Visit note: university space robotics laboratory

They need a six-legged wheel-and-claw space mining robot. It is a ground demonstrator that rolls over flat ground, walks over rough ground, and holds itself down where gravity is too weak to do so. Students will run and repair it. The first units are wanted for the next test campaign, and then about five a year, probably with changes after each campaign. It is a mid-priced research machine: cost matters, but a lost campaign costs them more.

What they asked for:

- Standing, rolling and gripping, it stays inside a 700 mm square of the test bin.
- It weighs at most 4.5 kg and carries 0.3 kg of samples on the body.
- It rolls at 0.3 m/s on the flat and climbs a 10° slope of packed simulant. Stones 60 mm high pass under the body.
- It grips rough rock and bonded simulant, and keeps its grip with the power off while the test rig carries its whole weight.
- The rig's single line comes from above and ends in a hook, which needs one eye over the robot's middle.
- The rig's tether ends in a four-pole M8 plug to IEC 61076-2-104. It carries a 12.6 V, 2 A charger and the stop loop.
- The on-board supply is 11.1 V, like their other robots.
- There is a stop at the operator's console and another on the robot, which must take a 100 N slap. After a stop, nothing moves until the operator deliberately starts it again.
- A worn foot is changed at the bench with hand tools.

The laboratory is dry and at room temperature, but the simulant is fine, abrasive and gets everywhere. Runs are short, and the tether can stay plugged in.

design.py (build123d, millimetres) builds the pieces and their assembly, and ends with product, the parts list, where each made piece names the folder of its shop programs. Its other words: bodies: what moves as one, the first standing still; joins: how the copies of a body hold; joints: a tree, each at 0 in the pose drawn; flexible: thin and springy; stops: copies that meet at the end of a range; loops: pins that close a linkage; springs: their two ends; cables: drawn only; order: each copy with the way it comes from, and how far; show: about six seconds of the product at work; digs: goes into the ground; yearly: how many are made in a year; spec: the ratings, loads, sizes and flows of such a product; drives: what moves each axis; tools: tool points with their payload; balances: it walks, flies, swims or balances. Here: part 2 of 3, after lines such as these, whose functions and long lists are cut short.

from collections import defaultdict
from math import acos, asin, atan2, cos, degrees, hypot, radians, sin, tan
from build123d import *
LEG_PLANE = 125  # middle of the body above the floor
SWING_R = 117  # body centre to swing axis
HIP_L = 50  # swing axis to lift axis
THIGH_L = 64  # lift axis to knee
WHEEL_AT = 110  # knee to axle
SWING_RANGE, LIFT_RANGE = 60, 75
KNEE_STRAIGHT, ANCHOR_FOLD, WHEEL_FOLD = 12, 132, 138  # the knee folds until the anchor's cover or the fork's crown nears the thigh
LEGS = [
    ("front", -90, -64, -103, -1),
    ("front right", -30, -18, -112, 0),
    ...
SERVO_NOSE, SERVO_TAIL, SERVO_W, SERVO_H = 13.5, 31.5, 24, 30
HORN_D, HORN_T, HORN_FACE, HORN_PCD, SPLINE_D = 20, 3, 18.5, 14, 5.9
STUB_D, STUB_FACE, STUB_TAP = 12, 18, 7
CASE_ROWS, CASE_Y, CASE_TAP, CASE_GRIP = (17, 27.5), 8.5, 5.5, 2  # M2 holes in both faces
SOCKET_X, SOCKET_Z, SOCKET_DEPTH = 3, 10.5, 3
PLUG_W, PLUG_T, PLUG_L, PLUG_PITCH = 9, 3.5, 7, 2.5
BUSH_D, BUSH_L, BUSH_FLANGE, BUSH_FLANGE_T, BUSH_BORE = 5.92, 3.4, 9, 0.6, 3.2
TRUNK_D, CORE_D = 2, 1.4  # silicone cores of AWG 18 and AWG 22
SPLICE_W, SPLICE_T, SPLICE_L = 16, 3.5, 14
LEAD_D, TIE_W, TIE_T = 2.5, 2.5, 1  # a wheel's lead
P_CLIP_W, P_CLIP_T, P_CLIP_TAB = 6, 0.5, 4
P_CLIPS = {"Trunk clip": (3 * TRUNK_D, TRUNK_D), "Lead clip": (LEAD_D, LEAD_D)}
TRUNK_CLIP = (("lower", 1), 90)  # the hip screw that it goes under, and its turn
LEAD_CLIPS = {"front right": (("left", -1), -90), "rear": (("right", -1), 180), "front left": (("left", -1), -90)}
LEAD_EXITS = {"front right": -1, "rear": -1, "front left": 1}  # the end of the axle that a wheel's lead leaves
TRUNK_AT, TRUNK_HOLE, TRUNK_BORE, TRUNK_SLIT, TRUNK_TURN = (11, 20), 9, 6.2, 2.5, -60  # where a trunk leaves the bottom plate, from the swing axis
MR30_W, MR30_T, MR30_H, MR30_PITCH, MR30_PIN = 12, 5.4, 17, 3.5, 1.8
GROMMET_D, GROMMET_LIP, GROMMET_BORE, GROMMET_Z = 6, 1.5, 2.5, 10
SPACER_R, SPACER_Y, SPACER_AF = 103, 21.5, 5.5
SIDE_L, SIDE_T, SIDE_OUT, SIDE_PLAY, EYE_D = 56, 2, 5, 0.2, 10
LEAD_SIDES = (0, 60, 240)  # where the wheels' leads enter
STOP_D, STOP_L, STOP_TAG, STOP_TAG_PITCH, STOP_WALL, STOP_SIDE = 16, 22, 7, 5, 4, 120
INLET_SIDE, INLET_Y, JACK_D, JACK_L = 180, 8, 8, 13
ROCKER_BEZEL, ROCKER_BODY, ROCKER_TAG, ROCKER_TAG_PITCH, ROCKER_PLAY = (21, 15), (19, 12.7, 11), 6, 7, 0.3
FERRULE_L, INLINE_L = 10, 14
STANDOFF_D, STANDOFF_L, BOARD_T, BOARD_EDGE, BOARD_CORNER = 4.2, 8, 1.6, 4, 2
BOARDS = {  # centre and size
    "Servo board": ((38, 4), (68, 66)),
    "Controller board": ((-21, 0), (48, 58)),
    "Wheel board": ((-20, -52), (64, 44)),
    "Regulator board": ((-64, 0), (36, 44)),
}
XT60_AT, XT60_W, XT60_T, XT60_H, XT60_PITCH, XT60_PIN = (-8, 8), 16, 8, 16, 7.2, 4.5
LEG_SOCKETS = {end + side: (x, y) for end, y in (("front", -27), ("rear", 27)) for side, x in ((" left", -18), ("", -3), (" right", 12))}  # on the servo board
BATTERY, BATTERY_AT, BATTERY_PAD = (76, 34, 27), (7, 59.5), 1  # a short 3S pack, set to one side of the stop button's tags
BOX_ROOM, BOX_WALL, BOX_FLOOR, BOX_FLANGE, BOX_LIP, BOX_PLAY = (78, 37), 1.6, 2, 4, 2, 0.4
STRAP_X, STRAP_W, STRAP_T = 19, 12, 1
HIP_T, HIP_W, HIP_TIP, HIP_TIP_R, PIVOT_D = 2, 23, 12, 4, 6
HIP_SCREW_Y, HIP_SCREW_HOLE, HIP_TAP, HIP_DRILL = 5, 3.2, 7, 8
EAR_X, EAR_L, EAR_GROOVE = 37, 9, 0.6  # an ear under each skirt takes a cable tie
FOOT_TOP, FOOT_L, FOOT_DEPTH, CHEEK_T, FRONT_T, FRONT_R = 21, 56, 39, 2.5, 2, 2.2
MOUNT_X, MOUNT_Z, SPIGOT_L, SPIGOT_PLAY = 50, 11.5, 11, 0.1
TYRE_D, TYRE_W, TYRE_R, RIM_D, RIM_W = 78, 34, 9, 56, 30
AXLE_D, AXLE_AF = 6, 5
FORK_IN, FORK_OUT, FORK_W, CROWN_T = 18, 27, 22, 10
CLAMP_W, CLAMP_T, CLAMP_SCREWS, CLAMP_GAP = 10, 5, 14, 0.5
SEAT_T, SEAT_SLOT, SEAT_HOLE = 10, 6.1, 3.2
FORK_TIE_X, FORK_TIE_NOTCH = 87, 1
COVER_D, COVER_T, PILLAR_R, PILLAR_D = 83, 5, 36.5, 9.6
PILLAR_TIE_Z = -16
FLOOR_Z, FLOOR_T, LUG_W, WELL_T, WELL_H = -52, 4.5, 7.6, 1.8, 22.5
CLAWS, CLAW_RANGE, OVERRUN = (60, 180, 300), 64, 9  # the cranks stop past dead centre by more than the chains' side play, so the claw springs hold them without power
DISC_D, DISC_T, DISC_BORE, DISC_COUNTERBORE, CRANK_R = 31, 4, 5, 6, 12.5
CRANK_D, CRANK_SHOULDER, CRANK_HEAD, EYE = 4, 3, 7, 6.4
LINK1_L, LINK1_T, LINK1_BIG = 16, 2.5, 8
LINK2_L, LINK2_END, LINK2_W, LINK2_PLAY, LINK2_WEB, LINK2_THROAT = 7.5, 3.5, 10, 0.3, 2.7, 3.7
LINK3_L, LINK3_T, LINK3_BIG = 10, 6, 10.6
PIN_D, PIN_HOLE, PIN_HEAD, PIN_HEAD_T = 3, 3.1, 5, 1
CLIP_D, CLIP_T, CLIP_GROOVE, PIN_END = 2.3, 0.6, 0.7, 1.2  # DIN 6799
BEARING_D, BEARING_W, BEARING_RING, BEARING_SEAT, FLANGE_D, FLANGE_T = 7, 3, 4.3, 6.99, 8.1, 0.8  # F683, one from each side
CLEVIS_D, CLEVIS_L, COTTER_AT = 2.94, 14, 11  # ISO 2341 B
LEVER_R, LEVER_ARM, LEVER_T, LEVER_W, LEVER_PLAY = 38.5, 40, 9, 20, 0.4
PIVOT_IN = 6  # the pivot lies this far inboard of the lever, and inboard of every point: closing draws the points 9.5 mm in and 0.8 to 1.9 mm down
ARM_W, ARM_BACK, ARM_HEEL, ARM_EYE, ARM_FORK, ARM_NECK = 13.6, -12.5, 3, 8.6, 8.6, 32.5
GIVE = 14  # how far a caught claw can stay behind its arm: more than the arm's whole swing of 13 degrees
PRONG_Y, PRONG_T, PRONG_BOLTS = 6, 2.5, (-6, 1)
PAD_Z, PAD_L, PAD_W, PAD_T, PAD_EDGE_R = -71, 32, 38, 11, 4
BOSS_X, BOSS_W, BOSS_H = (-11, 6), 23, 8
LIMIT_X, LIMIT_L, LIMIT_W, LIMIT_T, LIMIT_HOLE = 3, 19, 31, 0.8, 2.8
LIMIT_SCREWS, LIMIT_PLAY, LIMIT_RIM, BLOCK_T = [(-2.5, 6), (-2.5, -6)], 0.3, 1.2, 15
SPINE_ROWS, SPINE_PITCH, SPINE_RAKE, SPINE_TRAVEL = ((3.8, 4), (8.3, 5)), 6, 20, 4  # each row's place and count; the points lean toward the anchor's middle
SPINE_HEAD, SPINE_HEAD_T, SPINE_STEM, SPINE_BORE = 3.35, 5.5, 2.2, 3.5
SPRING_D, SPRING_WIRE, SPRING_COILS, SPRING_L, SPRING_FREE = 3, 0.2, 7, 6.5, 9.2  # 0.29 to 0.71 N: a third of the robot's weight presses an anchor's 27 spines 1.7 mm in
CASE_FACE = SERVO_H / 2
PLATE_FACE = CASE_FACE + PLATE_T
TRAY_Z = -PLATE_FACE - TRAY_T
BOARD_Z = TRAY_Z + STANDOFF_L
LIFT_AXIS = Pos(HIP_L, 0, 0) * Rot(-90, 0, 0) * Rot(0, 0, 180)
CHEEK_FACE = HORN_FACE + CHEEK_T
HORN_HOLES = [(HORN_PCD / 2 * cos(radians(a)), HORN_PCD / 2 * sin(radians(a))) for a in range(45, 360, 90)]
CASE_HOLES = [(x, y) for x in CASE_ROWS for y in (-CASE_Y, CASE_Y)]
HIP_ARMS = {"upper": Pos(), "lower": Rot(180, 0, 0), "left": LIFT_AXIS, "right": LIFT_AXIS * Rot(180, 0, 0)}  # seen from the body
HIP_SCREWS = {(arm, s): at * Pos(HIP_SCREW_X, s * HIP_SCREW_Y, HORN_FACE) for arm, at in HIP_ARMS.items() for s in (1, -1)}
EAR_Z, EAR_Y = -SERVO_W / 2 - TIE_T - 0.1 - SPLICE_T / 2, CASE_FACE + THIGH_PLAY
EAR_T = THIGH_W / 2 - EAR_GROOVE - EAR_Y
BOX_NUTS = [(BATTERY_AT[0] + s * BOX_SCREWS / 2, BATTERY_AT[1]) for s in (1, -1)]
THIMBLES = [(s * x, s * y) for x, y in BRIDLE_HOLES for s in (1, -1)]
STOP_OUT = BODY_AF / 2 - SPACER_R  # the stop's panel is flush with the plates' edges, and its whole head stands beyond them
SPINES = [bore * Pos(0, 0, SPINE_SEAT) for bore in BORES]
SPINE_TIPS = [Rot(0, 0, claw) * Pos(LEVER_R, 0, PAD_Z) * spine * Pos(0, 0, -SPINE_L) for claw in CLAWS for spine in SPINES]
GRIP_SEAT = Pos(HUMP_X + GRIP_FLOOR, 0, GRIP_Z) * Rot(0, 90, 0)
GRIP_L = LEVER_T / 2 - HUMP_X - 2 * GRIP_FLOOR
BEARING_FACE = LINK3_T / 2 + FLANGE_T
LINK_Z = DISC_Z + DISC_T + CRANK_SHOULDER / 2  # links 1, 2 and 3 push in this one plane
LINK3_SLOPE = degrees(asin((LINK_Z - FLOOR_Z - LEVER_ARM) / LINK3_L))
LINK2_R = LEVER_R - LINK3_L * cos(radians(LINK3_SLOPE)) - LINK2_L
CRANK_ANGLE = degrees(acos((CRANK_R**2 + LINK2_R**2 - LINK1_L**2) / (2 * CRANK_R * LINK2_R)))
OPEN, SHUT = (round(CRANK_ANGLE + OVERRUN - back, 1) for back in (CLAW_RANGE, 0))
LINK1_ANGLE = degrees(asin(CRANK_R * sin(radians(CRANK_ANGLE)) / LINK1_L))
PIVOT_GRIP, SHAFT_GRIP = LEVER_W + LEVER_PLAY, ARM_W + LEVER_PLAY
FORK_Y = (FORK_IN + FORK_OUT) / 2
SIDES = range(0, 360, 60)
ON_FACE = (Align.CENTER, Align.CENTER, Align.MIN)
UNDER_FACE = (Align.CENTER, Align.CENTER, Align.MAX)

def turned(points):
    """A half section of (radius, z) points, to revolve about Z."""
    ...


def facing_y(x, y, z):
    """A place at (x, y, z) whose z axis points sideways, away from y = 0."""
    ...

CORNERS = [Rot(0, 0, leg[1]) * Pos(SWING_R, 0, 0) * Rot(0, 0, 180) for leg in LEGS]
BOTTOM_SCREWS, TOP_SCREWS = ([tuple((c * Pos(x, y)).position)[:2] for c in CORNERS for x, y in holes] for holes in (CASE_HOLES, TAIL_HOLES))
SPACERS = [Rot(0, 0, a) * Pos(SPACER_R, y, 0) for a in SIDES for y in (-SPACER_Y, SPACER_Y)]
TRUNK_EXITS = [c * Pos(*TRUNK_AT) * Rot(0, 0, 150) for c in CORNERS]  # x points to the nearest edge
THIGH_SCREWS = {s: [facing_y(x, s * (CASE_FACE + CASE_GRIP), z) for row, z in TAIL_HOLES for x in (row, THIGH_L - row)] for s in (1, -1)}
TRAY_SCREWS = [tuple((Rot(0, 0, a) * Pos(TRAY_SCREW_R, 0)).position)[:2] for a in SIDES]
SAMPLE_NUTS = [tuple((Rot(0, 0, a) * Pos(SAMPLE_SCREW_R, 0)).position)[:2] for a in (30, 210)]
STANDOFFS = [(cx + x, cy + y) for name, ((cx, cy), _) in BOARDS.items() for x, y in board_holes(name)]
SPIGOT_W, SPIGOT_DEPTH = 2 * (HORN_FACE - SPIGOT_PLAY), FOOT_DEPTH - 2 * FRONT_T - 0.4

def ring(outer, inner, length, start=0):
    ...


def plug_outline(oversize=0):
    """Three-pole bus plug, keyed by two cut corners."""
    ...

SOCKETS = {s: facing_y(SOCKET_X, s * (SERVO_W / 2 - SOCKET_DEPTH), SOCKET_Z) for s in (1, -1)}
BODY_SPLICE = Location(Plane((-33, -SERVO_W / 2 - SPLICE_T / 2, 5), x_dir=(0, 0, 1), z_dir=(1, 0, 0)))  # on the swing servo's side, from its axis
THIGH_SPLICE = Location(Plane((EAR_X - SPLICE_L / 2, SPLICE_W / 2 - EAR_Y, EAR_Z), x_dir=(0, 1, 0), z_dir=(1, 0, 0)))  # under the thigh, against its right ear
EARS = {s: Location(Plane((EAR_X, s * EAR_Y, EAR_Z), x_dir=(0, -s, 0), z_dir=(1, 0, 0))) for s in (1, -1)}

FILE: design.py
def make_servo_output():
    """Output gear, splined shaft and output disc."""
    under, shaft = HORN_FACE - HORN_T, SPLINE_D / 2  # the disc comes off the spline with its centre screw
    with BuildPart() as output:
        revolve(turned([(0, 0.5), (shaft, 0.5), (shaft, 7.5), (7, 7.5), (7, 10.5), (shaft, 10.5), (shaft, under), (HORN_D / 2, under), (HORN_D / 2, HORN_FACE - 0.3), (HORN_D / 2 - 0.3, HORN_FACE),
                        (3, HORN_FACE), (3, HORN_FACE - 1.5), (2.5, HORN_FACE - 1.5), (1.5, HORN_FACE - 0.3), (0, HORN_FACE - 0.3)]), Axis.Z)
        with Locations(*[(x, y, under) for x, y in HORN_HOLES]):
            Cylinder(1.5, HORN_T, align=ON_FACE, mode=Mode.SUBTRACT)
    return output.part


def make_bus_plug():
    with BuildPart() as plug:
        extrude(plug_outline(0.04), amount=PLUG_L)
    return plug.part


def make_hub_motor_stator():
    """Hollow axle with flats, carrying the motor, its gearing and its encoder."""
    with BuildPart() as stator:
        Cylinder(AXLE_D / 2, 2 * FORK_OUT)  # the lead leaves through its bore
        Cylinder(RIM_D / 2 - 5, RIM_W - 10)
        with BuildSketch(Plane.XZ):
            with GridLocations(AXLE_AF + 2, 2 * FORK_Y, 2, 2):
                Rectangle(2, CLAMP_W + 0.2)
        extrude(amount=AXLE_D, both=True, mode=Mode.SUBTRACT)
    return stator.part


def make_hub_motor_rotor():
    r, w, bore = RIM_D / 2, RIM_W / 2, AXLE_D / 2 + 0.03
    half = [(r - 4.5, w - 4.9), (bore, w - 4.9), (bore, w + 1), (8, w + 1), (9, w - 2), (r - 4, w - 2), (r - 3, w), (r, w)]
    with BuildPart() as rotor:
        revolve(turned([*half, *[(x, -z) for x, z in half[::-1]]]), Axis.Z)
    return rotor.part


def make_tyre():
    with BuildPart() as tyre:
        with BuildSketch(Plane.XZ) as section:
            with Locations((RIM_D / 2, 0)):
                Rectangle((TYRE_D - RIM_D) / 2, TYRE_W, align=(Align.MIN, Align.CENTER))
            fillet(section.vertices().group_by(Axis.X)[-1], TYRE_R)
            chamfer(section.vertices().group_by(Axis.X)[0], 1.5)
        revolve(axis=Axis.Z)
    return tyre.part


def make_battery():
    with BuildPart() as battery:
        Box(*BATTERY, align=ON_FACE)
        fillet(battery.edges().filter_by(Axis.X), 2)
    return battery.part


def make_battery_pad():
    with BuildPart() as pad:
        Box(*BATTERY[:2], BATTERY_PAD, align=ON_FACE)
    return pad.part


def make_battery_strap():
    """Round the battery and through the box's floor, whose top is at z = 0."""
    height = BATTERY[2] + BATTERY_PAD + BOX_FLOOR
    with BuildPart() as strap:
        with BuildSketch(Plane.YZ):
            with Locations((0, height / 2 - BOX_FLOOR)):
                RectangleRounded(BATTERY[1] + 2 * STRAP_T, height + 2 * STRAP_T, STRAP_T + 0.1)
                RectangleRounded(BATTERY[1], height, 0.1, mode=Mode.SUBTRACT)
        extrude(amount=STRAP_W / 2, both=True)
    return strap.part


def make_battery_connector():
    """A mated XT60 pair, upright on the servo board."""
    with BuildPart() as plug:
        with BuildSketch() as plan:
            Rectangle(XT60_W, XT60_T)
            chamfer(plan.vertices().group_by(Axis.X)[0], 2.5)
        extrude(amount=XT60_H)
        with Locations((0, 0, XT60_H - 4)), GridLocations(0, XT60_T, 1, 2):
            Box(8, 1, 5, mode=Mode.SUBTRACT)
    return plug.part


def make_leg_connector():
    """A mated MR30 pair, upright on the servo board."""
    with BuildPart() as plug:
        with BuildSketch() as plan:
            Rectangle(MR30_W, MR30_T)
            chamfer(plan.vertices().group_by(Axis.X)[0], 1.6)
        extrude(amount=MR30_H)
    return plug.part


def make_harness_splice():
    with BuildPart() as splice:
        with BuildSketch():
            SlotOverall(SPLICE_W, SPLICE_T)
        extrude(amount=SPLICE_L)
    return splice.part


def make_link_bearing_outer_ring():
    with BuildPart() as outer:
        add(ring(BEARING_D, BEARING_RING + 0.1, BEARING_W, -BEARING_W))
        add(ring(FLANGE_D, BEARING_RING + 0.1, FLANGE_T, -FLANGE_T))
    return outer.part


def make_stop_button():
    r = STOP_D / 2
    with BuildPart() as button:
        revolve(turned([(0, -STOP_L), (r - 1, -STOP_L), (r - 1, -8), (r, -8), (r, 0), (r + 2, 0), (r + 2, 1.5), (5, 1.5), (5, 4), (10, 4.5), (10, 6.5), (7, 8), (0, 8.5)]), Axis.Z)
        with Locations((0, 0, -STOP_L)), GridLocations(STOP_TAG_PITCH, 0, 2, 1):
            Box(0.5, 2.8, STOP_TAG, align=UNDER_FACE)
    return button.part


def make_main_switch():
    """A rocker that snaps into the panel by two spring arms; the panel's face is at z = 0."""
    length, width, depth = ROCKER_BODY
    end = length / 2
    with BuildPart() as switch:
        Box(*ROCKER_BODY, align=UNDER_FACE)
        Box(*ROCKER_BEZEL, 2, align=ON_FACE)
        with BuildSketch(Plane.XZ):
            Polygon((-8.3, 2), (8.3, 2), (8.3, 5), (-8.3, 3), align=None)
        extrude(amount=5, both=True)
        with BuildSketch(Plane.XZ):
            Polygon((end - 1.6, 0), (end - 1.6, 1 - depth), (end - 0.7, 1 - depth), (end - 0.7, -1), (end, -1), (end, 0), align=None)
            mirror(about=Plane.YZ)
        extrude(amount=width, both=True, mode=Mode.SUBTRACT)
        with BuildSketch(Plane.XZ):
            Polygon((end, -SIDE_T), (end, -SIDE_T - 3), (end + 0.6, -SIDE_T), align=None)
            mirror(about=Plane.YZ)
        extrude(amount=width / 2, both=True)
        with Locations((0, 0, -depth)), GridLocations(ROCKER_TAG_PITCH, 0, 2, 1):
            Box(0.8, 4.8, ROCKER_TAG, align=UNDER_FACE)
    return switch.part


def make_tether_socket():
    """Four sleeve contacts, for an M8 plug to IEC 61076-2-104."""
    with BuildPart() as jack:
        revolve(turned([(0, -JACK_L), (3.25, -JACK_L), (3.25, -8), (JACK_D / 2, -8), (JACK_D / 2, 0), (5, 0), (5, 7), (4, 7), (4, 1.5), (2.7, 1.5), (2.7, 6.5), (0, 6.5)]), Axis.Z)
        with Locations(*[(x, s * y, 6.5) for x, y in ((0.5, 1.7), (-1.45, 1.1)) for s in (1, -1)]):
            Cylinder(0.5, 5, align=UNDER_FACE, mode=Mode.SUBTRACT)
    return jack.part


def grommet_for(hole, bore):
    """The wall lies between z = 0 and -SIDE_T."""
    rim = hole / 2 + GROMMET_LIP
    half = [(hole / 2, 0), (rim, 0), (rim, GROMMET_LIP - 0.5), (rim - 0.5, GROMMET_LIP), (bore / 2, GROMMET_LIP)]
    with BuildPart() as grommet:
        revolve(turned([*half, *[(r, -SIDE_T - z) for r, z in half[::-1]]]), Axis.Z)
    return grommet.part


def make_grommet():
    return grommet_for(GROMMET_D, GROMMET_BORE)


def make_trunk_grommet():
    return grommet_for(TRUNK_HOLE, TRUNK_BORE)


def make_cable_tie():
    with BuildPart() as tie:
        add(ring(LEAD_D + 2 * TIE_T, LEAD_D, TIE_W))
        with Locations((LEAD_D / 2 + 2.3, 0, 0)):
            Box(3.5, 4, TIE_W, align=ON_FACE)
    return tie.part


def tie_round(half, head):
    """A cable tie drawn tight; half gives the corners of what it binds, on one side of x, and head the place of its lock."""
    with BuildPart() as tie:
        with BuildSketch():
            bound = Polygon(*[(x, -y) for x, y in half], *half[::-1], align=None)
            offset(amount=TIE_T)
            with Locations(head):
                Rectangle(3.5, 3.5)
            add(bound, mode=Mode.SUBTRACT)
        extrude(amount=TIE_W / 2, both=True)
    return tie.part


def make_trunk_tie():
    return tie_round([(-1.5 * TRUNK_D, TRUNK_D / 2), (1.5 * TRUNK_D, TRUNK_D / 2)], (1.5 * TRUNK_D + 2, 0))


def make_splice_tie():
    """Round a thigh's ear, whose inner face is at x = 0, and the splice."""
    return tie_round([(-EAR_T, SPLICE_T / 2), (SPLICE_W - 1, SPLICE_T / 2), (SPLICE_W, SPLICE_T / 2 - 1)], (SPLICE_W + 2, 0))


def make_ear_tie():
    """Round a thigh's other ear and the wheel's lead."""
    return tie_round([(-EAR_T, SPLICE_T / 2), (0, SPLICE_T / 2), (LEAD_D, LEAD_D / 3)], (LEAD_D + 2, 0))


def make_fork_tie():
    """Round a fork's arm, whose outer face is at x = 0, and the wheel's lead."""
    edge = FORK_W / 2 - FORK_TIE_NOTCH
    return tie_round([(FORK_IN - FORK_OUT, edge), (0, edge), (LEAD_D, LEAD_D / 4)], (-2, edge + 2))


def make_pillar_tie():
    """Round a pillar of the cage and the anchor servo's lead."""
    corner = PILLAR_D / 2 / cos(radians(15))
    return tie_round([*[(corner * cos(radians(a)), corner * sin(radians(a))) for a in range(165, 60, -30)], (PILLAR_D / 2 - 1, 4), (PILLAR_D / 2 + CORE_D, 1.5 * CORE_D)], (0, PILLAR_D / 2 + 2))


def p_clip(width, height):
    """A band that closes round a lead of that section; both its tabs go under a screw's head."""
    corner = height / 2 - 0.05
    with BuildPart() as clip:
        with BuildSketch(Plane.XZ):
            with Locations((-P_CLIP_W / 2, 0)):
                Rectangle(P_CLIP_TAB + (P_CLIP_W + width) / 2, 2 * P_CLIP_T, align=Align.MIN)
            with Locations((P_CLIP_TAB + width / 2, P_CLIP_T + height / 2)):
                RectangleRounded(width + 2 * P_CLIP_T, height + 2 * P_CLIP_T, corner + P_CLIP_T)
                RectangleRounded(width, height, corner, mode=Mode.SUBTRACT)
        extrude(amount=P_CLIP_W / 2, both=True)
        Hole(HIP_SCREW_HOLE / 2)
    return clip.part


def make_trunk_clip():
    return p_clip(*P_CLIPS["Trunk clip"])


def make_lead_clip():
    return p_clip(*P_CLIPS["Lead clip"])


def make_clinch_nut():
    with BuildPart() as nut:
        revolve(turned([(1.5, -0.9), (STANDOFF_D / 2, -0.9), (STANDOFF_D / 2, 0), (3.15, 0), (3.15, 1.5), (1.5, 1.5)]), Axis.Z)
    return nut.part


def make_bridle_ferrule():
    return ring(6, 2.5, FERRULE_L)


def make_lead_connector():
    with BuildPart() as plug:
        Box(8, 5, INLINE_L, align=ON_FACE)
        chamfer(plug.edges().filter_by(Axis.Z).group_by(Axis.Y)[0], 1)
    return plug.part


def hexagon(across_flats, bore, height):
    """A nut or a spacer."""
    with BuildPart() as nut:
        with BuildSketch():
            RegularPolygon(across_flats / 2, 6, major_radius=False)
            Circle(bore / 2, mode=Mode.SUBTRACT)
        extrude(amount=height)
    return nut.part


def screw(head, d, length, key):
    """A screw from its head's half section and its shank; key is the socket's size across flats."""
    top = head[0][1]
    with BuildPart() as part:
        revolve(turned([(0, top), *head, (d / 2, 0.12 * d - length), (0.38 * d, -length), (0, -length)]), Axis.Z)
        with BuildSketch(Plane.XY.offset(top)):
            RegularPolygon(key / 2, 6, major_radius=False)
        extrude(amount=-0.35 * d, mode=Mode.SUBTRACT)
    return part.part


def button_screw(length):
    return screw([(1.3, 1.65), (2.2, 1.1), (2.85, 0.25), (2.85, 0), (1.5, 0)], 3, length, 2)


def sunk_screw(d, length, key):
    return screw([(1.12 * d, 0), (d / 2, -0.62 * d)], d, length, key)


def make_claw_bolt():
    return screw([(2.05, 2.5), (2.25, 2.25), (2.25, 0), (1.25, 0)], 2.5, 25, 2)


def make_crank_screw():
    """A shoulder screw, whose shoulder seats at z = 0."""
    r, head, top = CRANK_D / 2 - 0.02, CRANK_HEAD / 2, CRANK_SHOULDER + 3
    return screw([(head - 0.3, top), (head, top - 0.3), (head, CRANK_SHOULDER), (r, CRANK_SHOULDER), (r, 0), (1.5, 0)], 3, DISC_T, 2.5)


def make_clevis_pin():
    r, head = CLEVIS_D / 2, PIN_HEAD / 2
    with BuildPart() as pin:
        revolve(turned([(0, PIN_HEAD_T), (head, PIN_HEAD_T), (head, 0), (r, 0), (r, 0.5 - CLEVIS_L), (r - 0.3, -CLEVIS_L), (0, -CLEVIS_L)]), Axis.Z)
        with Locations((0, 0, -COTTER_AT)):
            Cylinder(0.4, PIN_HEAD, rotation=(90, 0, 0), mode=Mode.SUBTRACT)
    return pin.part


def make_cotter_pin():
    """Along y, with its legs spread."""
    with BuildPart() as pin:
        with BuildSketch():
            Rectangle(0.5, 3.6)  # half-round wire
            with Locations((0, 2.4)):
                Circle(0.8)
                Circle(0.45, mode=Mode.SUBTRACT)
            Polygon((0.25, -1.55), (-0.25, -1.55), (-1.7, -2.3), (-1.55, -2.6), (0, -1.9), (1.55, -2.6), (1.7, -2.3), align=None)
        extrude(amount=0.25, both=True)
    return pin.part


def make_e_clip():
    with BuildPart() as clip:
        with BuildSketch():
            Circle(3)
            Circle(CLIP_D / 2, mode=Mode.SUBTRACT)
            Polygon((0, 0.97), (0, -0.97), (0.8, -0.97), (3, -1.4), (3, 1.4), (0.8, 0.97), align=None, mode=Mode.SUBTRACT)
        extrude(amount=CLIP_T)
    return clip.part


# ---------------------------------------------------------------- where each copy stands, and how it gets there

places, bodies, joins, joints, stops, loops, springs, drives, cables = defaultdict(list), {"body": []}, [], [], [], [], [], [], []
FLIP = Rot(180, 0, 0)
BODY = Pos(0, 0, LEG_PLANE)


def point(frame, x=0, y=0, z=0):
    return [round(v, 4) for v in (frame * Pos(x, y, z)).position]


def way(frame, x=0, y=0, z=1):
    return [round(v, 6) for v in ((frame * Pos(x, y, z)).position - frame.position).normalized()]


def copy(piece, place, body):
    places[piece].append(place)
    name = f"{piece}-{len(places[piece])}"
    bodies.setdefault(body, []).append(name)
    return name


def fit(steps, piece, spots, body, side=(0, 0, 1), travel=15):
    """One step of assembly: copies of a piece go to their spots, each from that side of itself."""
    names = [copy(piece, spot, body) for spot in spots]
    steps.append({"put": names, "from": way(spots[0], *side), "travel": travel})
    return names


def fit_group(steps, name, inner, direction, travel):
    steps += [{"group": name, "steps": inner}, {"put": ["@" + name], "from": direction, "travel": travel}]


def fit_inserts(steps, spots, host, body):
    joins.extend([insert, host, "press"] for insert in fit(steps, "Insert", spots, body))  # knurled and melted in


def fit_tie(steps, piece, spot, body, *held):
    tie = copy(piece, spot, body)
    steps.append({"put": [tie], "in_place": "tied"})
    joins.extend([tie, other, "tie"] for other in held)


def hinge(name, on, moves, frame, limits=None, axis=(0, 0, 1)):
    joints.append({"name": name, "type": "hinge", "on": on, "moves": moves, "at": point(frame), "axis": way(frame, *axis), **({"range": [round(v, 1) for v in limits]} if limits else {})})


def fit_servo(steps, joint, frame, horn, case_body, output_body, side):
    parts = [copy("Servo case", frame, case_body), copy("Servo frame", frame, case_body), copy("Servo output", horn, output_body)]
    steps.append({"put": parts, "from": way(frame, *side), "travel": 55})
    drives.append({"joint": joint, "by": [parts[0], parts[2]], "rated": 0.98, "peak": 2.9, "speed": 270, "brake": False})
    return parts[0]


def fit_plug(steps, frame, case, body, side):
    joins.append([*fit(steps, "Bus plug", [frame * SOCKETS[side]], body, travel=6), case, "press"])  # a keyed plug that friction holds and a hand pulls out


def fit_pivot(steps, case_frame, horn, case_body, output_body, disc_screw):
    """Four screws into the output disc, and the bush on the idle stub."""
    fit(steps, disc_screw, [horn * Pos(x, y, HORN_FACE + HIP_T) for x, y in HORN_HOLES], output_body)
    stub = case_frame * Pos(0, 0, -STUB_FACE) * FLIP
    fit(steps, "Idler bush", [stub], case_body)
    fit(steps, "Idler screw, nylon patch", [stub * Pos(0, 0, BUSH_L + BUSH_FLANGE_T)], case_body)


def fit_clevis(steps, frame, body):
    fit(steps, "Clevis pin", [frame], body, travel=13)
    steps.append({"put": [copy("Cotter pin", frame * Pos(0, 0, -COTTER_AT), body)], "in_place": "opened"})


def fit_pin(steps, piece, frame, grip, body):
    fit(steps, piece, [frame], body, travel=grip + 4)
    fit(steps, "E-clip", [frame * Pos(0, 0, -grip - (CLIP_GROOVE + CLIP_T) / 2) * Rot(0, 0, 180)], body, (-1, 0, 0), 8)


def build_claw(steps, name, frame, foot, disc):
    """One Sarrus chain from the drive disc to a lever arm, which pushes its claw through a preloaded spring; frame's x points outward."""
    link1, link2, link3, arm, lever = (f"{name} {part}" for part in ("link 1", "link 2", "link 3", "arm", "lever"))
    root, pad = frame * Pos(LEVER_R, 0, FLOOR_Z), frame * Pos(LEVER_R, 0, PAD_Z)
    pivot = root * Pos(-PIVOT_IN, 0, 0)
    claw, seats = [], [pad * spine for spine in SPINES]
    (block,) = fit(claw, "Spine block", [pad], lever)
    fixings = [pad * Pos(x, y, -BLOCK_T) * FLIP for x, y in LIMIT_SCREWS]
    fit_inserts(claw, fixings, block, lever)
    coils = fit(claw, "Spine spring", [seat * Pos(0, 0, SPINE_HEAD_T) for seat in seats], lever, (0, 0, -1))
    spines = [copy("Spine", seat, f"{name} spine {k}") for k, seat in enumerate(seats, 1)]
    wiper, plate = copy("Spine wiper", pad * Pos(0, 0, -BLOCK_T), lever), copy("Limit plate", pad * Pos(0, 0, -BLOCK_T - LIMIT_T), lever)
    claw += [{"put": put, "from": way(seats[0], 0, 0, -1), "travel": 20} for put in (spines, [wiper])]
    claw.append({"put": [plate], "path": [[length * v for v in way(along, 0, 0, -1)] for along, length in ((pad, 0.8 * LIMIT_T), (seats[0], 15))]})
    fit(claw, "Limit plate screw, nylon patch", [fixing * Pos(0, 0, LIMIT_T) for fixing in fixings], lever)
    for k, (seat, spine, coil) in enumerate(zip(seats, spines, coils), 1):
        joint = f"{name} spine {k}"
        joints.append({"name": joint, "type": "slide", "on": lever, "moves": joint, "at": point(seat), "axis": way(seat), "range": [0, SPINE_TRAVEL]})
        stops.extend([{"joint": joint, "at": 0, "between": [spine, wiper]}, {"joint": joint, "at": SPINE_TRAVEL, "between": [spine, block]}])
        springs.append({"copy": coil, "from": [lever, point(seat, 0, 0, SPINE_HEAD_T + SPRING_L)], "to": [joint, point(seat, 0, 0, SPINE_HEAD_T)]})
    (gripping,) = fit(claw, "Claw lever", [root], lever)
    fit(claw, "Claw nut", [pad * facing_y(x, BOSS_W / 2 - 2, BOSS_H / 2) * Rot(0, 0, 30) for x in PRONG_BOLTS], lever)
    fit(claw, "Claw bolt, nylon patch", [pad * facing_y(x, -BOSS_W / 2, BOSS_H / 2) for x in PRONG_BOLTS], lever, travel=30)
    (grip,) = fit(claw, "Claw spring", [root * GRIP_SEAT], lever, (0, 0, -1))
    (driven,) = fit(claw, "Lever arm", [root], arm, (-1, 0, 0), 20)
    springs.append({"copy": grip, "from": [arm, point(root * GRIP_SEAT)], "to": [lever, point(root * GRIP_SEAT, 0, 0, GRIP_L)]})
    stops.extend({"joint": lever, "at": end, "between": [gripping, driven]} for end in (0, GIVE))

    cross = frame * Pos(LINK2_R, 0, LINK_Z)
    eye = []
    (link,) = fit(eye, "Link 3", [cross * Pos(LINK2_L, 0, 0) * Rot(0, LINK3_SLOPE, 0) * facing_y(0, LINK3_T / 2, 0) * FLIP], link3)
    for s in (1, -1):  # two bearings take link 1's side thrust as a couple
        bearing = root * facing_y(0, s * BEARING_FACE, LEVER_ARM)
        rings = [copy("Link bearing outer ring", bearing, link3), copy("Link bearing inner ring", bearing, arm)]
        eye.append({"put": rings, "from": way(bearing), "travel": 8})
        joins.append([rings[0], link, "press"])
        loops.append({"between": [link3, arm], "at": point(bearing, 0, 0, -BEARING_W / 2), "axis": way(frame, 0, 1, 0)})
    fit_group(claw, f"{name} rod", eye, way(frame), 20)
    fit_pin(claw, "Link shaft", root * facing_y(0, ARM_W / 2, LEVER_ARM), SHAFT_GRIP, arm)
    fit(claw, "Link 2", [cross], link2)
    fit_clevis(claw, cross * facing_y(LINK2_L, LINK2_W / 2, 0), link2)

    crank = frame * Rot(0, 0, CRANK_ANGLE) * Pos(CRANK_R, 0, LINK_Z)
    fit(steps, "Link 1", [cross * Rot(0, 0, 180 - LINK1_ANGLE) * Pos(0, 0, -LINK1_T / 2)], link1)
    (crank_screw,) = fit(steps, "Crank screw, nylon patch", [crank * Pos(0, 0, -CRANK_SHOULDER / 2)], disc)
    fit_group(steps, name, claw, way(frame, 1, 0, 0), 50)
    fit_pin(steps, "Pivot pin", pivot * facing_y(0, LEVER_W / 2, 0), PIVOT_GRIP, arm)
    fit_clevis(steps, cross * Pos(0, 0, LINK2_W / 2), link2)
    hinge(link1, disc, link1, crank)
    hinge(link2, link1, link2, cross)
    hinge(link3, link2, link3, cross * Pos(LINK2_L, 0, 0), axis=(0, 1, 0))
    hinge(arm, foot, arm, pivot, axis=(0, 1, 0))
    hinge(lever, arm, lever, pivot, (0, GIVE), (0, -1, 0))
    return crank_screw


def anchor_frame(foot_frame, side):
    return foot_frame * Pos(FOOT_L, 0, 0) * Rot(0, -90, 0) * Rot(0, 0, 90 * side)


def pillar_tie(foot_frame, side):
    return anchor_frame(foot_frame, side) * Pos(PILLAR_R, 0, PILLAR_TIE_Z)


def fork_tie(foot_frame, side):
    return foot_frame * Location(Plane((FORK_TIE_X, side * FORK_OUT, 0), x_dir=(0, side, 0), z_dir=(-side, 0, 0)))


def hip_seat(hip_frame, screw_at, turn=0):
    return hip_frame * HIP_SCREWS[screw_at] * Pos(0, 0, HIP_T) * Rot(0, 0, turn)


def build_anchor(leg, foot_frame, side):
    steps, foot, disc = [], f"{leg} foot", f"{leg} disc"
    frame = anchor_frame(foot_frame, side)
    (cage,) = fit(steps, "Anchor cage", [frame], foot)
    pillars = [frame * Rot(0, 0, a) * Pos(PILLAR_R, 0, 0) for a in (0, 120, 240)]
    fit_inserts(steps, [p * Pos(0, 0, -COVER_T) for p in pillars], cage, foot)
    servo = frame * Pos(0, 0, FLOOR_Z + CASE_FACE)
    horn = servo * Rot(0, 0, CLAWS[0] + CRANK_ANGLE)
    case = fit_servo(steps, f"{leg} claws", servo, horn, foot, disc, (0, 0, 1))
    fit(steps, "Case screw, nylon patch", [frame * Pos(x, y, FLOOR_Z - CASE_GRIP) * FLIP for x, y in CASE_HOLES], foot)
    fit_plug(steps, servo, case, foot, side)
    fit(steps, "Drive disc", [horn * Pos(0, 0, HORN_FACE)], disc)
    fit(steps, "Disc screw, nylon patch", [horn * Pos(x, y, HORN_FACE + HIP_T) for x, y in HORN_HOLES], disc)
    hinge(f"{leg} claws", foot, disc, servo, (OPEN, SHUT), (0, 0, -1))
    cranks = [build_claw(steps, f"{leg} claw {k}", frame * Rot(0, 0, claw), foot, disc) for k, claw in enumerate(CLAWS, 1)]
    lid = []
    (cover,) = fit(lid, "Anchor cover", [frame], foot)
    stops.extend({"joint": f"{leg} claws", "at": end, "between": [cranks[0], cover]} for end in (OPEN, SHUT))
    for s in (1, -1):
        fit_inserts(lid, [foot_frame * facing_y(MOUNT_X, s * SPIGOT_W / 2, z) for z in (MOUNT_Z, -MOUNT_Z)], cover, foot)
    fit_group(steps, f"{leg} cover", lid, way(frame), 20)
    fit(steps, "Washer", pillars, foot)
    fit(steps, "Cover screw, nylon patch", [p * Pos(0, 0, 0.5) for p in pillars], foot)
    fit_tie(steps, "Pillar tie", pillar_tie(foot_frame, side), foot, cage)
    return steps


def build_wheel(leg, frame):
    steps, foot, wheel = [], f"{leg} foot", f"{leg} wheel"
    (fork,) = fit(steps, "Wheel fork", [frame], foot)
    for s in (1, -1):
        fit_inserts(steps, [frame * facing_y(MOUNT_X, s * SPIGOT_W / 2, z) for z in (MOUNT_Z, -MOUNT_Z)], fork, foot)
    clamps = [frame * Pos(WHEEL_AT + AXLE_AF / 2, y, 0) * Rot(0, 90, 0) for y in (FORK_Y, -FORK_Y)]
    screws = [c * Pos(s * CLAMP_SCREWS / 2, 0, 0) for c in clamps for s in (1, -1)]
    fit_inserts(steps, [s * Pos(0, 0, -CLAMP_GAP - SEAT_T) for s in screws], fork, foot)
    fit(steps, "Axle seat", [c * Pos(0, 0, -CLAMP_GAP - SEAT_T) for c in clamps], foot)
    axle = frame * Pos(WHEEL_AT, 0, 0) * Rot(-90, 0, 0)
    motor = [copy("Hub motor stator", axle, foot), copy("Hub motor rotor", axle, wheel), copy("Tyre", axle, wheel)]
    steps.append({"put": motor, "from": way(frame, 1, 0, 0), "travel": 50})
    fit(steps, "Axle clamp", clamps, foot)
    fit(steps, "Clamp screw, nylon patch", [s * Pos(0, 0, CLAMP_T) for s in screws], foot)
    fit_tie(steps, "Fork tie", fork_tie(frame, LEAD_EXITS[leg]), foot, fork)
    hinge(wheel, foot, wheel, axle)
    drives.append({"joint": wheel, "by": motor[:2], "rated": 0.25, "peak": 0.5, "speed": 600, "brake": False})
    return steps


def leg_frames(corner, heading, slope, side):
    """Hip, thigh and foot, with the thigh at the slope that sets the tyre or the lowest spine on the floor."""
    hanging = Rot(0, -slope, 0)
    if side:
        drop = -min(point(anchor_frame(hanging, side) * tip)[2] for tip in SPINE_TIPS)
    else:
        drop = TYRE_D / 2 - point(hanging, WHEEL_AT)[2]
    lift = degrees(asin((drop - LEG_PLANE) / THIGH_L))
    hip = BODY * Rot(0, 0, corner) * Pos(SWING_R, 0, 0) * Rot(0, 0, heading - corner)
    thigh = hip * Pos(HIP_L, 0, 0) * Rot(0, -lift, 0)
    return hip, thigh, thigh * Pos(THIGH_L, 0, 0) * Rot(0, lift - slope, 0), lift


FRAMES = {name: leg_frames(*stance) for name, *stance in LEGS}
SIDEWAYS, BACKWARD = Rot(-90, 0, 0), Rot(0, 0, 180)

def build_leg(order, leg, corner, heading, slope, side):
    hip_frame, thigh_frame, foot_frame, lift = FRAMES[leg]
    hip, thigh, foot = f"{leg} hip", f"{leg} thigh", f"{leg} foot"
    swing, fold = heading - corner, lift - slope
    # Each range is the joint's own; near their ends the controller keeps a foot clear of the body and of the next leg.
    hinge(f"{leg} swing", "body", hip, hip_frame, (-SWING_RANGE - swing, SWING_RANGE - swing))
    hinge(f"{leg} lift", hip, thigh, thigh_frame, (-LIFT_RANGE - lift, LIFT_RANGE - lift), (0, -1, 0))
    hinge(f"{leg} knee", thigh, foot, foot_frame, (fold - (ANCHOR_FOLD if side else WHEEL_FOLD), fold - KNEE_STRAIGHT), (0, -1, 0))

    steps = []
    outer = hip_frame * LIFT_AXIS
    fit(steps, "Hip cross", [hip_frame], hip)
    clips = {"Trunk clip": TRUNK_CLIP} | ({} if side else {"Lead clip": LEAD_CLIPS[leg]})
    for arm, at in HIP_ARMS.items():
        fit(steps, "Hip disc arm" if arm in ("upper", "left") else "Hip idler arm", [hip_frame * at * Pos(0, 0, HORN_FACE)], hip)
        heads = {(arm, s): hip_seat(hip_frame, (arm, s)) for s in (1, -1)}
        for clip, (screw_at, turn) in clips.items():
            if screw_at in heads:
                fit(steps, clip, [hip_seat(hip_frame, screw_at, turn)], hip)
                heads[screw_at] *= Pos(0, 0, 2 * P_CLIP_T)
        fit(steps, "Hip screw, nylon patch", list(heads.values()), hip)

    inner = []
    lift_servo, knee_servo, knee_horn = thigh_frame * SIDEWAYS, thigh_frame * Pos(THIGH_L, 0, 0) * SIDEWAYS * BACKWARD, foot_frame * SIDEWAYS
    (channel,) = fit(inner, "Thigh", [thigh_frame], thigh)
    lift_case = fit_servo(inner, f"{leg} lift", lift_servo, outer, thigh, hip, (0, 1, 0))
    knee_case = fit_servo(inner, f"{leg} knee", knee_servo, knee_horn, thigh, foot, (0, -1, 0))
    for s in (1, -1):
        fit(inner, "Case screw, nylon patch", [thigh_frame * seat for seat in THIGH_SCREWS[s]], thigh)
    fit_plug(inner, lift_servo, lift_case, thigh, 1)
    fit_plug(inner, knee_servo, knee_case, thigh, 1 if side else -1)
    (splice,) = fit(inner, "Harness splice", [thigh_frame * THIGH_SPLICE], thigh, (0, -1, 0))
    fit_tie(inner, "Splice tie", thigh_frame * EARS[-1], thigh, channel, splice)
    if not side:
        fit_tie(inner, "Ear tie", thigh_frame * EARS[1], thigh, channel)
    fit_group(steps, thigh, inner, way(hip_frame, 1, 0, 0), 40)
    fit_pivot(steps, lift_servo, outer, thigh, hip, "Black disc screw, nylon patch")

    shin = []
    (bracket,) = fit(shin, "Foot bracket", [foot_frame], foot)
    joins.extend([sleeve, bracket, "press"] for sleeve in fit(shin, "Knee sleeve", [knee_horn * Pos(x, y, HORN_FACE) for x, y in HORN_HOLES], foot))
    fit_group(steps, f"{leg} bracket", shin, way(foot_frame), 60)
    fit_pivot(steps, knee_servo, knee_horn, thigh, foot, "Disc screw, nylon patch")
    module = build_anchor(leg, foot_frame, side) if side else build_wheel(leg, foot_frame)
    fit_group(steps, f"{leg} module", module, way(foot_frame, 1, 0, 0), 20)
    for s in (1, -1):
        fit(steps, "Foot screw, nylon patch", [foot_frame * facing_y(MOUNT_X, s * CHEEK_FACE, z) for z in (MOUNT_Z, -MOUNT_Z)], foot)

    fit_group(order, f"{leg} leg", steps, way(hip_frame, 1, 0, 0), 45)
    fit_pivot(order, BODY * Rot(0, 0, corner) * Pos(SWING_R, 0, 0) * BACKWARD, hip_frame, "body", hip, "Black disc screw, nylon patch")


def board_frame(name):
    return BODY * Pos(*BOARDS[name][0], BOARD_Z)


def panel_frame(angle, y=0):
    return BODY * Rot(0, 0, angle) * Pos(SPACER_R + (STOP_OUT if angle == STOP_SIDE else SIDE_OUT), y, 0) * Rot(0, 90, 0)


PANELS = {STOP_SIDE: ("Stop panel", "Stop button", "Stop button nut", STOP_WALL, 0), INLET_SIDE: ("Inlet panel", "Tether socket", "Tether socket nut", SIDE_T, -INLET_Y)}


def build_tray():
    steps, under, top = [], BODY * Pos(0, 0, TRAY_Z), BODY * Pos(0, 0, -PLATE_FACE)
    (tray,) = fit(steps, "Tray", [under], "body")
    joins.extend([s, tray, "press"] for s in fit(steps, "Board standoff", [under * Pos(x, y) for x, y in STANDOFFS], "body", (0, 0, -1)))
    joins.extend([nut, tray, "press"] for nut in fit(steps, "Clinch nut", [top * Pos(x, y) for x, y in BOX_NUTS], "body"))
    for name in BOARDS:
        fit(steps, name, [board_frame(name)], "body")
    fit(steps, "Body screw, nylon patch", [BODY * Pos(x, y, BOARD_Z + BOARD_T) for x, y in STANDOFFS], "body")
    joins.append([*fit(steps, "Battery connector", [board_frame("Servo board") * Pos(*XT60_AT, BOARD_T)], "body"), "Servo board-1", "solder"])  # the board's half is soldered in, the lead's half plugs into it
    sockets = [board_frame("Servo board") * Pos(*at, BOARD_T) for at in LEG_SOCKETS.values()]
    joins.extend([socket, "Servo board-1", "solder"] for socket in fit(steps, "Leg connector", sockets, "body"))
    return steps


def build_battery():
    steps, flange = [], BODY * Pos(*BATTERY_AT, TRAY_Z)
    floor = flange * Pos(0, 0, BOX_FLOOR - BOX_FLANGE)
    (box,) = fit(steps, "Battery box", [flange], "body")
    joins.append([*fit(steps, "Battery pad", [floor], "body", travel=30), box, "glue"])
    (battery,) = fit(steps, "Battery", [floor * Pos(0, 0, BATTERY_PAD)], "body", travel=30)
    for x in (STRAP_X, -STRAP_X):
        fit_tie(steps, "Battery strap", floor * Pos(x, 0, 0), "body", battery, box)
    return steps


def build_body():
    steps, floor = [], BODY * Pos(0, 0, -CASE_FACE)
    (bottom,) = fit(steps, "Bottom plate", [BODY * Pos(0, 0, -PLATE_FACE)], "body")
    joins.extend([nut, bottom, "press"] for nut in fit(steps, "Clinch nut", [floor * Pos(x, y) for x, y in TRAY_SCREWS], "body"))
    fit(steps, "Trunk grommet", [floor * at for at in TRUNK_EXITS], "body")
    for (leg, *_), corner, way_out in zip(LEGS, CORNERS, TRUNK_EXITS):
        case = fit_servo(steps, f"{leg} swing", BODY * corner, FRAMES[leg][0], "body", f"{leg} hip", (0, 0, 1))
        fit(steps, "Case screw, nylon patch", [BODY * corner * Pos(x, y, -PLATE_FACE) * FLIP for x, y in CASE_HOLES], "body")
        fit_plug(steps, BODY * corner, case, "body", 1)
        joins.append([*fit(steps, "Harness splice", [BODY * corner * BACKWARD * BODY_SPLICE], "body", (1, 0, 0), 30), case, "glue"])  # double-sided tape
        fit_tie(steps, "Trunk tie", floor * way_out * Pos(0, 0, GROMMET_LIP + TIE_W / 2) * Rot(0, 0, TRUNK_TURN), "body")  # takes a pull on the trunk
    fit(steps, "Spacer", [floor * s for s in SPACERS], "body")
    fit(steps, "Body screw, nylon patch", [BODY * s * Pos(0, 0, -PLATE_FACE) * FLIP for s in SPACERS], "body")
    for angle in SIDES:
        wall = floor * Rot(0, 0, angle) * Pos(SPACER_R, 0, 0)
        if angle in PANELS:
            panel, part, nut, thickness, y = PANELS[angle]
            inner = []
            (host,) = fit(inner, panel, [wall], "body")
            fit(inner, part, [panel_frame(angle, y)], "body", travel=35)
            fit(inner, nut, [panel_frame(angle, y) * Pos(0, 0, -thickness) * FLIP], "body", travel=30)
            if angle == INLET_SIDE:
                joins.append([*fit(inner, "Main switch", [panel_frame(angle, INLET_Y)], "body", travel=25), host, "snap"])
            fit_group(steps, panel, inner, [0, 0, 1], 40)
        else:
            fit(steps, "Side plate", [wall], "body", travel=40)
            if angle in LEAD_SIDES:
                fit(steps, "Grommet", [Pos(0, 0, GROMMET_Z) * panel_frame(angle)], "body", (-1, 0, 0))
    deck = []
    (top,) = fit(deck, "Top plate", [BODY * Pos(0, 0, CASE_FACE)], "body")
    joins.extend([thimble, top, "press"] for thimble in fit(deck, "Bridle thimble", [BODY * Pos(x, y, CASE_FACE) for x, y in THIMBLES], "body", (0, 0, -1)))
    joins.extend([nut, top, "press"] for nut in fit(deck, "Clinch nut", [BODY * Pos(x, y, CASE_FACE) * FLIP for x, y in SAMPLE_NUTS], "body"))
    fit_group(steps, "deck", deck, [0, 0, 1], 15)
    fit(steps, "Body screw, nylon patch", [BODY * s * Pos(0, 0, PLATE_FACE) for s in SPACERS], "body")
    fit(steps, "Case screw, nylon patch", [BODY * Pos(x, y, PLATE_FACE) for x, y in TOP_SCREWS], "body")
    return steps


order = build_body()
for stance in LEGS:
    build_leg(order, *stance)
fit_group(order, "tray", build_tray(), [0, 0, -1], 35)
fit(order, "Tray screw, nylon patch", [BODY * Pos(x, y, TRAY_Z) * FLIP for x, y in TRAY_SCREWS], "body")
fit_group(order, "battery", build_battery(), [0, 0, -1], 35)
fit(order, "Body screw, nylon patch", [BODY * Pos(x, y, TRAY_Z - BOX_FLANGE) * FLIP for x, y in BOX_NUTS], "body")

# Supply and signals (wiring inside the body:
#   battery 11.1 V, 66 A -> XT60 -> 30 A fuse on the servo board; a 12.6 V 2 A charger on the tether feeds it through a 3 A fuse.
#   Tether: four cores from the M8 socket to the operator's console, which stands outside the legs' reach: the charger's pair, and the stop loop.
#   Actuator rail 11.1 V: 22 A with all 24 drives at rated torque, 38 A for seconds with a tripod at its peak; the fuse clears a stall of all drives.
#     Two MOSFETs switch it, held on by a latch whose loop runs through the console's stop button and the body's, in series. Either stop, a low
#     battery, a reset of the controller, a pulled lead or tether drops the latch; the controller reads it back, and only the operator's start command sets it again.
#     Six slow 10 A fuses in holders -> MR30 plugs, 15 A -> one AWG 18 trunk a leg (ground, supply, bus), 10.8 A with four servos stalled.
#     Splices in the trunk -> an AWG 22 lead and a 3 A plug for each servo, 2.7 A at stall, with its own bridge and encoder; no servo feeds another.
#     Slow 7 A fuse -> wheel board: three DRV8871 bridges, limited to 2 A -> six-wire leads to the hub motors and their encoders.
#   Logic rail 5 V, 1 A: 1 A fuse -> main switch -> regulator board, ahead of the stop -> controller -> bus buffer's signals, bridge inputs, encoders. No brakes.
#     The latch and the battery's divider hang on the main switch too: with it off the MOSFETs are off and nothing draws current; the charger still works.
#   Commands and readings: Bluetooth module on the controller's second serial port, 3.3 V, under the top opening.
# Leads run pin 1 to pin 1, and each kind has a housing of its own. All eleven leads from the body plug in through the top opening, once the tray is home.
PLUGS = {  # where the sockets stand on each board
    "Servo board": {"wheel power": (27.5, -19.5), "logic power": (-29.5, -18), "stop": (-30, 17), "panel": (5.1, -8), "signals": (-30, 0)},
    "Controller board": {"5 V": (-19, -14), "servo signals": (19, 0), "wheel signals": (0, -25)},
    "Wheel board": {"front left": (-16, 16), "rear": (0, 16), "front right": (16, 16), "power": (26, -6), "signals": (-6, -17)},
    "Regulator board": {"in": (0, 17), "out": (0, -17)},
}
LEG_POLES, LOGIC_POLES, FIVE_VOLT_POLES = ["GND", "LEG", "BUS"], ["VLOGIC", None, "GND"], ["+5V", None, "GND"]
SERVO_SIGNALS = ["GND", "TX", "DIR", "RX", "SENSE", "START", "ENABLE", "RUNNING"]  # the cable from the controller to the servo board
WHEEL_SIGNALS = ["+5V", *[f"{line}{k}" for k in (3, 2, 1) for line in ("A", "B", "WAY", "GO")], "GND"]  # the cable from the controller to the wheel board
PLUG_H, LOOM_Z, UP, DOWN, AHEAD = 9, 6, (0, 0, 1), (0, 0, -1), (1, 0, 0)  # looms pass below the bridle's ropes
RED, DARK_RED, BLACK_LEAD, PALE = "#b0201c rubber", "#5c1a1c rubber", "black rubber", "#c9c2ae rubber"
BUS, DARK_BUS, PAIR = [DARK_RED if pole == "LEG" else BLACK_LEAD for pole in LEG_POLES], (BLACK_LEAD,) * 3, (RED, BLACK_LEAD)


def course(stations):
    """(body, point, direction) for stations (body, frame, point[, direction]); without a direction it runs smoothly between its neighbours."""
    spots = [Vector(point(frame, *at)) for _, frame, at, *_ in stations]
    for k, (body, frame, _, *heading) in enumerate(stations):
        smooth = sum(((b - a).normalized() for a, b in zip(spots[max(k - 1, 0):k + 1], spots[max(k, 1):k + 2])), Vector())
        yield body, spots[k], Vector(way(frame, *heading[0])) if heading else smooth.normalized()


def lead(d, finish, *stations):
    cables.append({"d": d, "finish": finish, "through": [[body, list(spot), list(heading)] for body, spot, heading in course(stations)]})


def cores(finishes, *stations, d=CORE_D, ends=(PLUG_PITCH, PLUG_PITCH)):
    """A flat lead of several cores; at each end they spread to that end's pitch, along its frame's x. A clip's or tie's station ends in the way that they lie."""
    across, rows, pitches = Vector(way(stations[0][1], 1, 0, 0)), [], dict(zip((0, len(stations) - 1), ends))
    for k, (body, spot, heading) in enumerate(course(stations)):
        for lie in stations[k][4:] or [AHEAD] * (k in pitches):
            poles = Vector(way(stations[k][1], *lie))
            across = poles if poles.dot(across) >= 0 else -poles
        across = (across - heading * across.dot(heading)).normalized()
        rows.append((body, spot, heading, across * pitches.get(k, d)))
    for n, finish in enumerate(finishes):
        cables.append({"d": d, "finish": finish, "through": [[body, list(spot + step * (n - (len(finishes) - 1) / 2)), list(heading)] for body, spot, heading, step in rows]})


def branch(*stations):
    """One servo's lead, from a splice to its plug."""
    cores(DARK_BUS, *stations, ends=(CORE_D, PLUG_PITCH))


def inside(*points):
    return [("body", BODY, (*p, LOOM_Z)[:3]) for p in points]


def plug(board, name, direction, along=0):
    x, y = PLUGS[board][name]
    return "body", board_frame(board), (x + along, y, BOARD_T + PLUG_H), direction  # the lead's keyed plug sits in the board's socket


def through_clip(leg, clip, seat, sense):
    """A lead's way into a hip's clip and out of it."""
    (width, height), frame = P_CLIPS[clip], hip_seat(FRAMES[leg][0], *seat)
    return [(f"{leg} hip", frame, (P_CLIP_TAB + width / 2, s * P_CLIP_W / 2, P_CLIP_T + height / 2), (0, sense, 0), AHEAD) for s in (-sense, sense)]


# Each trunk is held in the bottom plate, on the hip and under the thigh, with a loop between them for each joint's whole range
PLUG_END = SERVO_W / 2 - SOCKET_DEPTH + PLUG_L
LOOMS = {  # from the servo board to each corner
    "front left": [(17, -28, 14), (11, -30, 8), (0, -30, 5), (-40, -27, 5), (-66, -24, 7)], "front": [(33, -30, 14), (26, -52, 4), (8, -62, 2), (-11, -70, 7)],
    "front right": [(49, -29, 14), (50, -39, 11)], "rear right": [(52, 29, 15), (60, 25, 11.5), (70, 25, 10)],
    "rear": [(20, 36, 14), (18, 50, 11.5), (15, 70, 11)], "rear left": [(16, 33, 13), (9, 34, 6), (-6, 34, 0), (-48, 33, 1), (-58, 46, 7)],
}
for (leg, corner, _, _, side), way_out in zip(LEGS, TRUNK_EXITS):
    hip_frame, thigh_frame, foot_frame, _ = FRAMES[leg]
    root, hip, thigh, foot = ("body", BODY * Rot(0, 0, corner) * Pos(SWING_R, 0, 0)), (f"{leg} hip", hip_frame), (f"{leg} thigh", thigh_frame), (f"{leg} foot", foot_frame)
    first, second, grommet = ("body", root[1] * BODY_SPLICE), (f"{leg} thigh", thigh_frame * THIGH_SPLICE), ("body", BODY * way_out * Rot(0, 0, TRUNK_TURN))
    knee_x = THIGH_L - SOCKET_X
    cores(BUS, ("body", board_frame("Servo board"), (*LEG_SOCKETS[leg], BOARD_T + MR30_H), UP), *inside(*LOOMS[leg]), (*first, (4, 0, 0), UP), d=TRUNK_D, ends=(MR30_PITCH, TRUNK_D))
    branch((*first, (5, 0, SPLICE_L), UP), (*root, (-SOCKET_X - 5, -22, SOCKET_Z), AHEAD), (*root, (-SOCKET_X, -PLUG_END, SOCKET_Z), (0, 1, 0)))
    cores(BUS, (*first, (-4, 0, SPLICE_L), UP), (*grommet, (0, 0, -10), DOWN, AHEAD), (*grommet, (0, 0, -24), DOWN, AHEAD), (*root, (-8, -19, -38)), (*hip, (8, -13, -37)), (*hip, (13, -12, -26.5)),
          *through_clip(leg, "Trunk clip", TRUNK_CLIP, -1), (*hip, (34.5, -12, -29), DOWN), (*hip, (34, -12, -36), DOWN), (*hip, (41, -12, -43), AHEAD), (*hip, (48, -12, -36), UP),
          (*thigh, (-3, -11.5, -13.3), AHEAD), (*second, (-4, 0, 0), UP), d=TRUNK_D, ends=(TRUNK_D, TRUNK_D))
    branch((*second, (5.4, 0, 0), DOWN), (*thigh, (12, 0, -15)), (*thigh, (SOCKET_X + 2, SOCKET_Z - 5, -19)), (*thigh, (SOCKET_X, SOCKET_Z, -PLUG_END), UP))
    if side:
        socket_x, tie = FOOT_L - FLOOR_Z - CASE_FACE - SOCKET_Z, (f"{leg} foot", pillar_tie(foot_frame, side))
        branch((*second, (1.2, 0, 0), DOWN), (*thigh, (23, -12, -18)), (*thigh, (19.5, -20.5, -13), UP), (*thigh, (19.5, -20, 12), UP), (*thigh, (20, -13, 17)), (*thigh, (28, 5, 16.5)),
               (*thigh, (knee_x - 15, SOCKET_Z - 2, 18)), (*thigh, (knee_x - 5, SOCKET_Z, 22)), (*thigh, (knee_x, SOCKET_Z, PLUG_END), DOWN))
        branch((*second, (0, 0, SPLICE_L), UP), *[(*foot, (x, y * side, z)) for x, y, z in ((24, 2, 5), (36, 5, -2), (44, 9, -18.5), (50, 21, -24), (54, 44, -16))],
               (*tie, ((PILLAR_D + CORE_D) / 2, 0, 0), DOWN, (0, 1, 0)), *[(*foot, (x, y * side, z)) for x, y, z in ((84, 44, -14), (socket_x - 6, 28, -42), (socket_x, 6, -42), (socket_x, 0, -27))],
               (*foot, (socket_x, SOCKET_X * side, -PLUG_END), UP))
    else:
        branch((*second, (4, 0, SPLICE_L), UP), (*thigh, (knee_x - 7, -1, -15)), (*thigh, (knee_x - 1, SOCKET_Z - 5, -20)), (*thigh, (knee_x, SOCKET_Z, -PLUG_END), UP))

# Wheel leads: out of the hollow axle, tied to the fork and to the thigh, through a clip on the hip, an in-line plug and the notch of a side plate
LEG_WAYS = {  # past the foot, over the thigh, from the thigh's ear, and up to the hip's clip
    "front right": ([(70, -31, -8), (54, -36, -25)], [(22, -38, -6), (17, -25, 22), (14, 4, 29), (19, 23, 15), (20, 24, -7), (24, 18, -16)], [(49, 11, -22), (42, 6, -29), (24, 5, -20), (8, 16, -28)], [(42, 21, -20)]),
    "rear": ([(68, -30, -12), (53, -22, -27), (44, -2, -20), (39, 6, 0), (29, 11, 8), (19, 13, 2)], [], [(20, 10, -22), (8, -14, -32)], [(38, -24, -24)]),
    "front left": ([(68, 30, -12), (54, 26, -27), (44, 14, -22), (40, 13, 0), (30, 13, 10), (19, 13, 3)], [], [(20, 18, -22)], [(52, 23, -31)]),
}
BODY_WAYS = {  # to the in-line plug, its place and heading, to the side plate, and inside
    "front right": ([(120, -37, -10), (120, -18, -6)], (132, -7, -3), (1, 0.3, 0), [(122, 0, 9.5)], [(84, -8, 8), (70, -30, 2), (44, -36, 0), (14, -38, 2), (2, -37, 6)]),
    "rear": ([(-8, 159, 32), (-17, 163, 52), (-14, 165, 76), (-3, 165, 96)], (7, 161, 90), (0.4, -0.4, -1), [(31, 126, 45), (50, 112, 16)],
             [(43, 72, 12), (32, 48, 11), (27.5, 37, 10), (27, 26, 9.5), (15, 10, 5), (12, -14, 6.5), (-14, -33, 8.5)]),
    "front left": ([(-114, -77, -17)], (-103, -79, -30), (0.65, -0.7, -0.3), [(-77, -105, -30), (-59, -116, -13), (-59, -109, 7)], [(-44, -72, 10), (-38, -44, 7)]),
}
EXTENSION = {"front right": ([(155, -2, -7), (165, -7, -4), (162, -11, 5)], (151, -5, 6), (-0.9, 0.45, 0.1))}  # the way to a second plug, its place and heading


def in_line(at, heading):
    """An in-line plug, which its leads carry between the hip's clip and the side plate."""
    place = BODY * Location(Plane(at, x_dir=Vector(heading).cross(Vector(UP)), z_dir=heading))
    order.append({"put": [copy("Lead connector", place, "body")], "from": [0, 0, 1], "travel": 15})  # it moves with its leads
    return place


for wall, (leg, (to_plug, plug_at, heading, to_wall, loom)) in zip(LEAD_SIDES, BODY_WAYS.items()):
    past_foot, over_thigh, past_thigh, past_hip = LEG_WAYS[leg]
    (hip_frame, thigh_frame, foot_frame, _), s = FRAMES[leg], LEAD_EXITS[leg]
    hip, thigh, foot = (f"{leg} hip", hip_frame), (f"{leg} thigh", thigh_frame), (f"{leg} foot", foot_frame)
    inline, grommet = in_line(plug_at, heading), Pos(0, 0, GROMMET_Z) * panel_frame(wall)
    sense = 1 if over_thigh else -1
    ear = [(*thigh, (EAR_X + end * EAR_L / 2, EAR_Y - LEAD_D / 2, EAR_Z), (sense, 0, 0)) for end in (-sense, sense)]
    lead(LEAD_D, BLACK_LEAD, (*foot, (WHEEL_AT, s * FORK_OUT, 0), (0, s, 0)), (*foot, (WHEEL_AT - 8, s * (FORK_OUT + 8), 0), (-1, 0, 0)), (*foot, (FORK_TIE_X, s * (FORK_OUT + LEAD_D / 2), 0), (-1, 0, 0)),
         *[(*foot, p) for p in past_foot], *[(*thigh, p) for p in over_thigh], *ear, *[(*thigh, p) for p in past_thigh], *[(*hip, p) for p in past_hip],
         *through_clip(leg, "Lead clip", LEAD_CLIPS[leg], 1), *inside(*to_plug), ("body", inline, (0, 0, 0), UP))
    if leg in EXTENSION:
        bend, *second = EXTENSION[leg]
        start, inline = inline, in_line(*second)
        cores((RED, PALE), ("body", start, (0, 0, INLINE_L), UP), *inside(*bend), ("body", inline, (0, 0, 0), UP), d=LEAD_D / 2)
    cores((RED, PALE), ("body", inline, (0, 0, INLINE_L), UP), *inside(*to_wall), ("body", grommet, (0, 0, 4), DOWN), ("body", grommet, (0, 0, -9), DOWN),
          *inside(*loom), plug("Wheel board", leg, DOWN), d=LEAD_D / 2)  # two bundles: the motor's pair and the encoder's four cores
    fit_tie(order, "Cable tie", grommet * Pos(0, 0, -SIDE_T - GROMMET_LIP) * FLIP, "body")  # takes a pull on the lead

for s, finish in ((1, RED), (-1, BLACK_LEAD)):
    pole = XT60_AT[0] + s * XT60_PITCH / 2
    lead(3, finish, ("body", BODY * Pos(*BATTERY_AT), (BATTERY[0] / 2, 2 * s - 3, 1), AHEAD), *inside((58 + 2 * s, 45, 3), (60 + 2 * s, 26 - s, 5), (43, 20 - 2 * s, 10), (35 + 2 * s, 17 - 2 * s, 17)),
         ("body", board_frame("Servo board"), (pole, XT60_AT[1], BOARD_T + XT60_H), DOWN))  # leads and plug keep to one side of the bridle's ropes
cores(PAIR, plug("Servo board", "wheel power", UP), *inside((64, -23, 6), (56, -40, -4), (24, -46, -3), (11, -55, 7)), plug("Wheel board", "power", DOWN), d=TRUNK_D, ends=(3.96, 3.96))
cores(PAIR, plug("Servo board", "logic power", UP), *inside((0, -13), (-30, 4), (-57, 15)), plug("Regulator board", "in", DOWN))
cores(PAIR, plug("Regulator board", "out", UP), *inside((-52, -16, 7)), plug("Controller board", "5 V", DOWN))
lead(2, PALE, plug("Controller board", "servo signals", UP), *inside((2, 6, 7)), plug("Servo board", "signals", DOWN))
lead(2, PALE, plug("Controller board", "wheel signals", UP), *inside((-26, -32, 10), (-27, -60, 8)), plug("Wheel board", "signals", DOWN))
cores(PAIR, plug("Servo board", "stop", UP), *inside((1, 22), (-16, 28), (-36, 38, 8), (-39, 60, 2)), ("body", panel_frame(STOP_SIDE), (0, 0, -STOP_L - STOP_TAG), UP), ends=(PLUG_PITCH, STOP_TAG_PITCH))
cores((PALE, PALE, BLACK_LEAD, RED), plug("Servo board", "panel", UP, -PLUG_PITCH), *inside((35, -9, 5), (0, -8, 2), (-40, -2, 2), (-78, 7, 2)),
      ("body", panel_frame(INLET_SIDE, -INLET_Y), (0, 0, -JACK_L), UP), ends=(PLUG_PITCH, CORE_D))
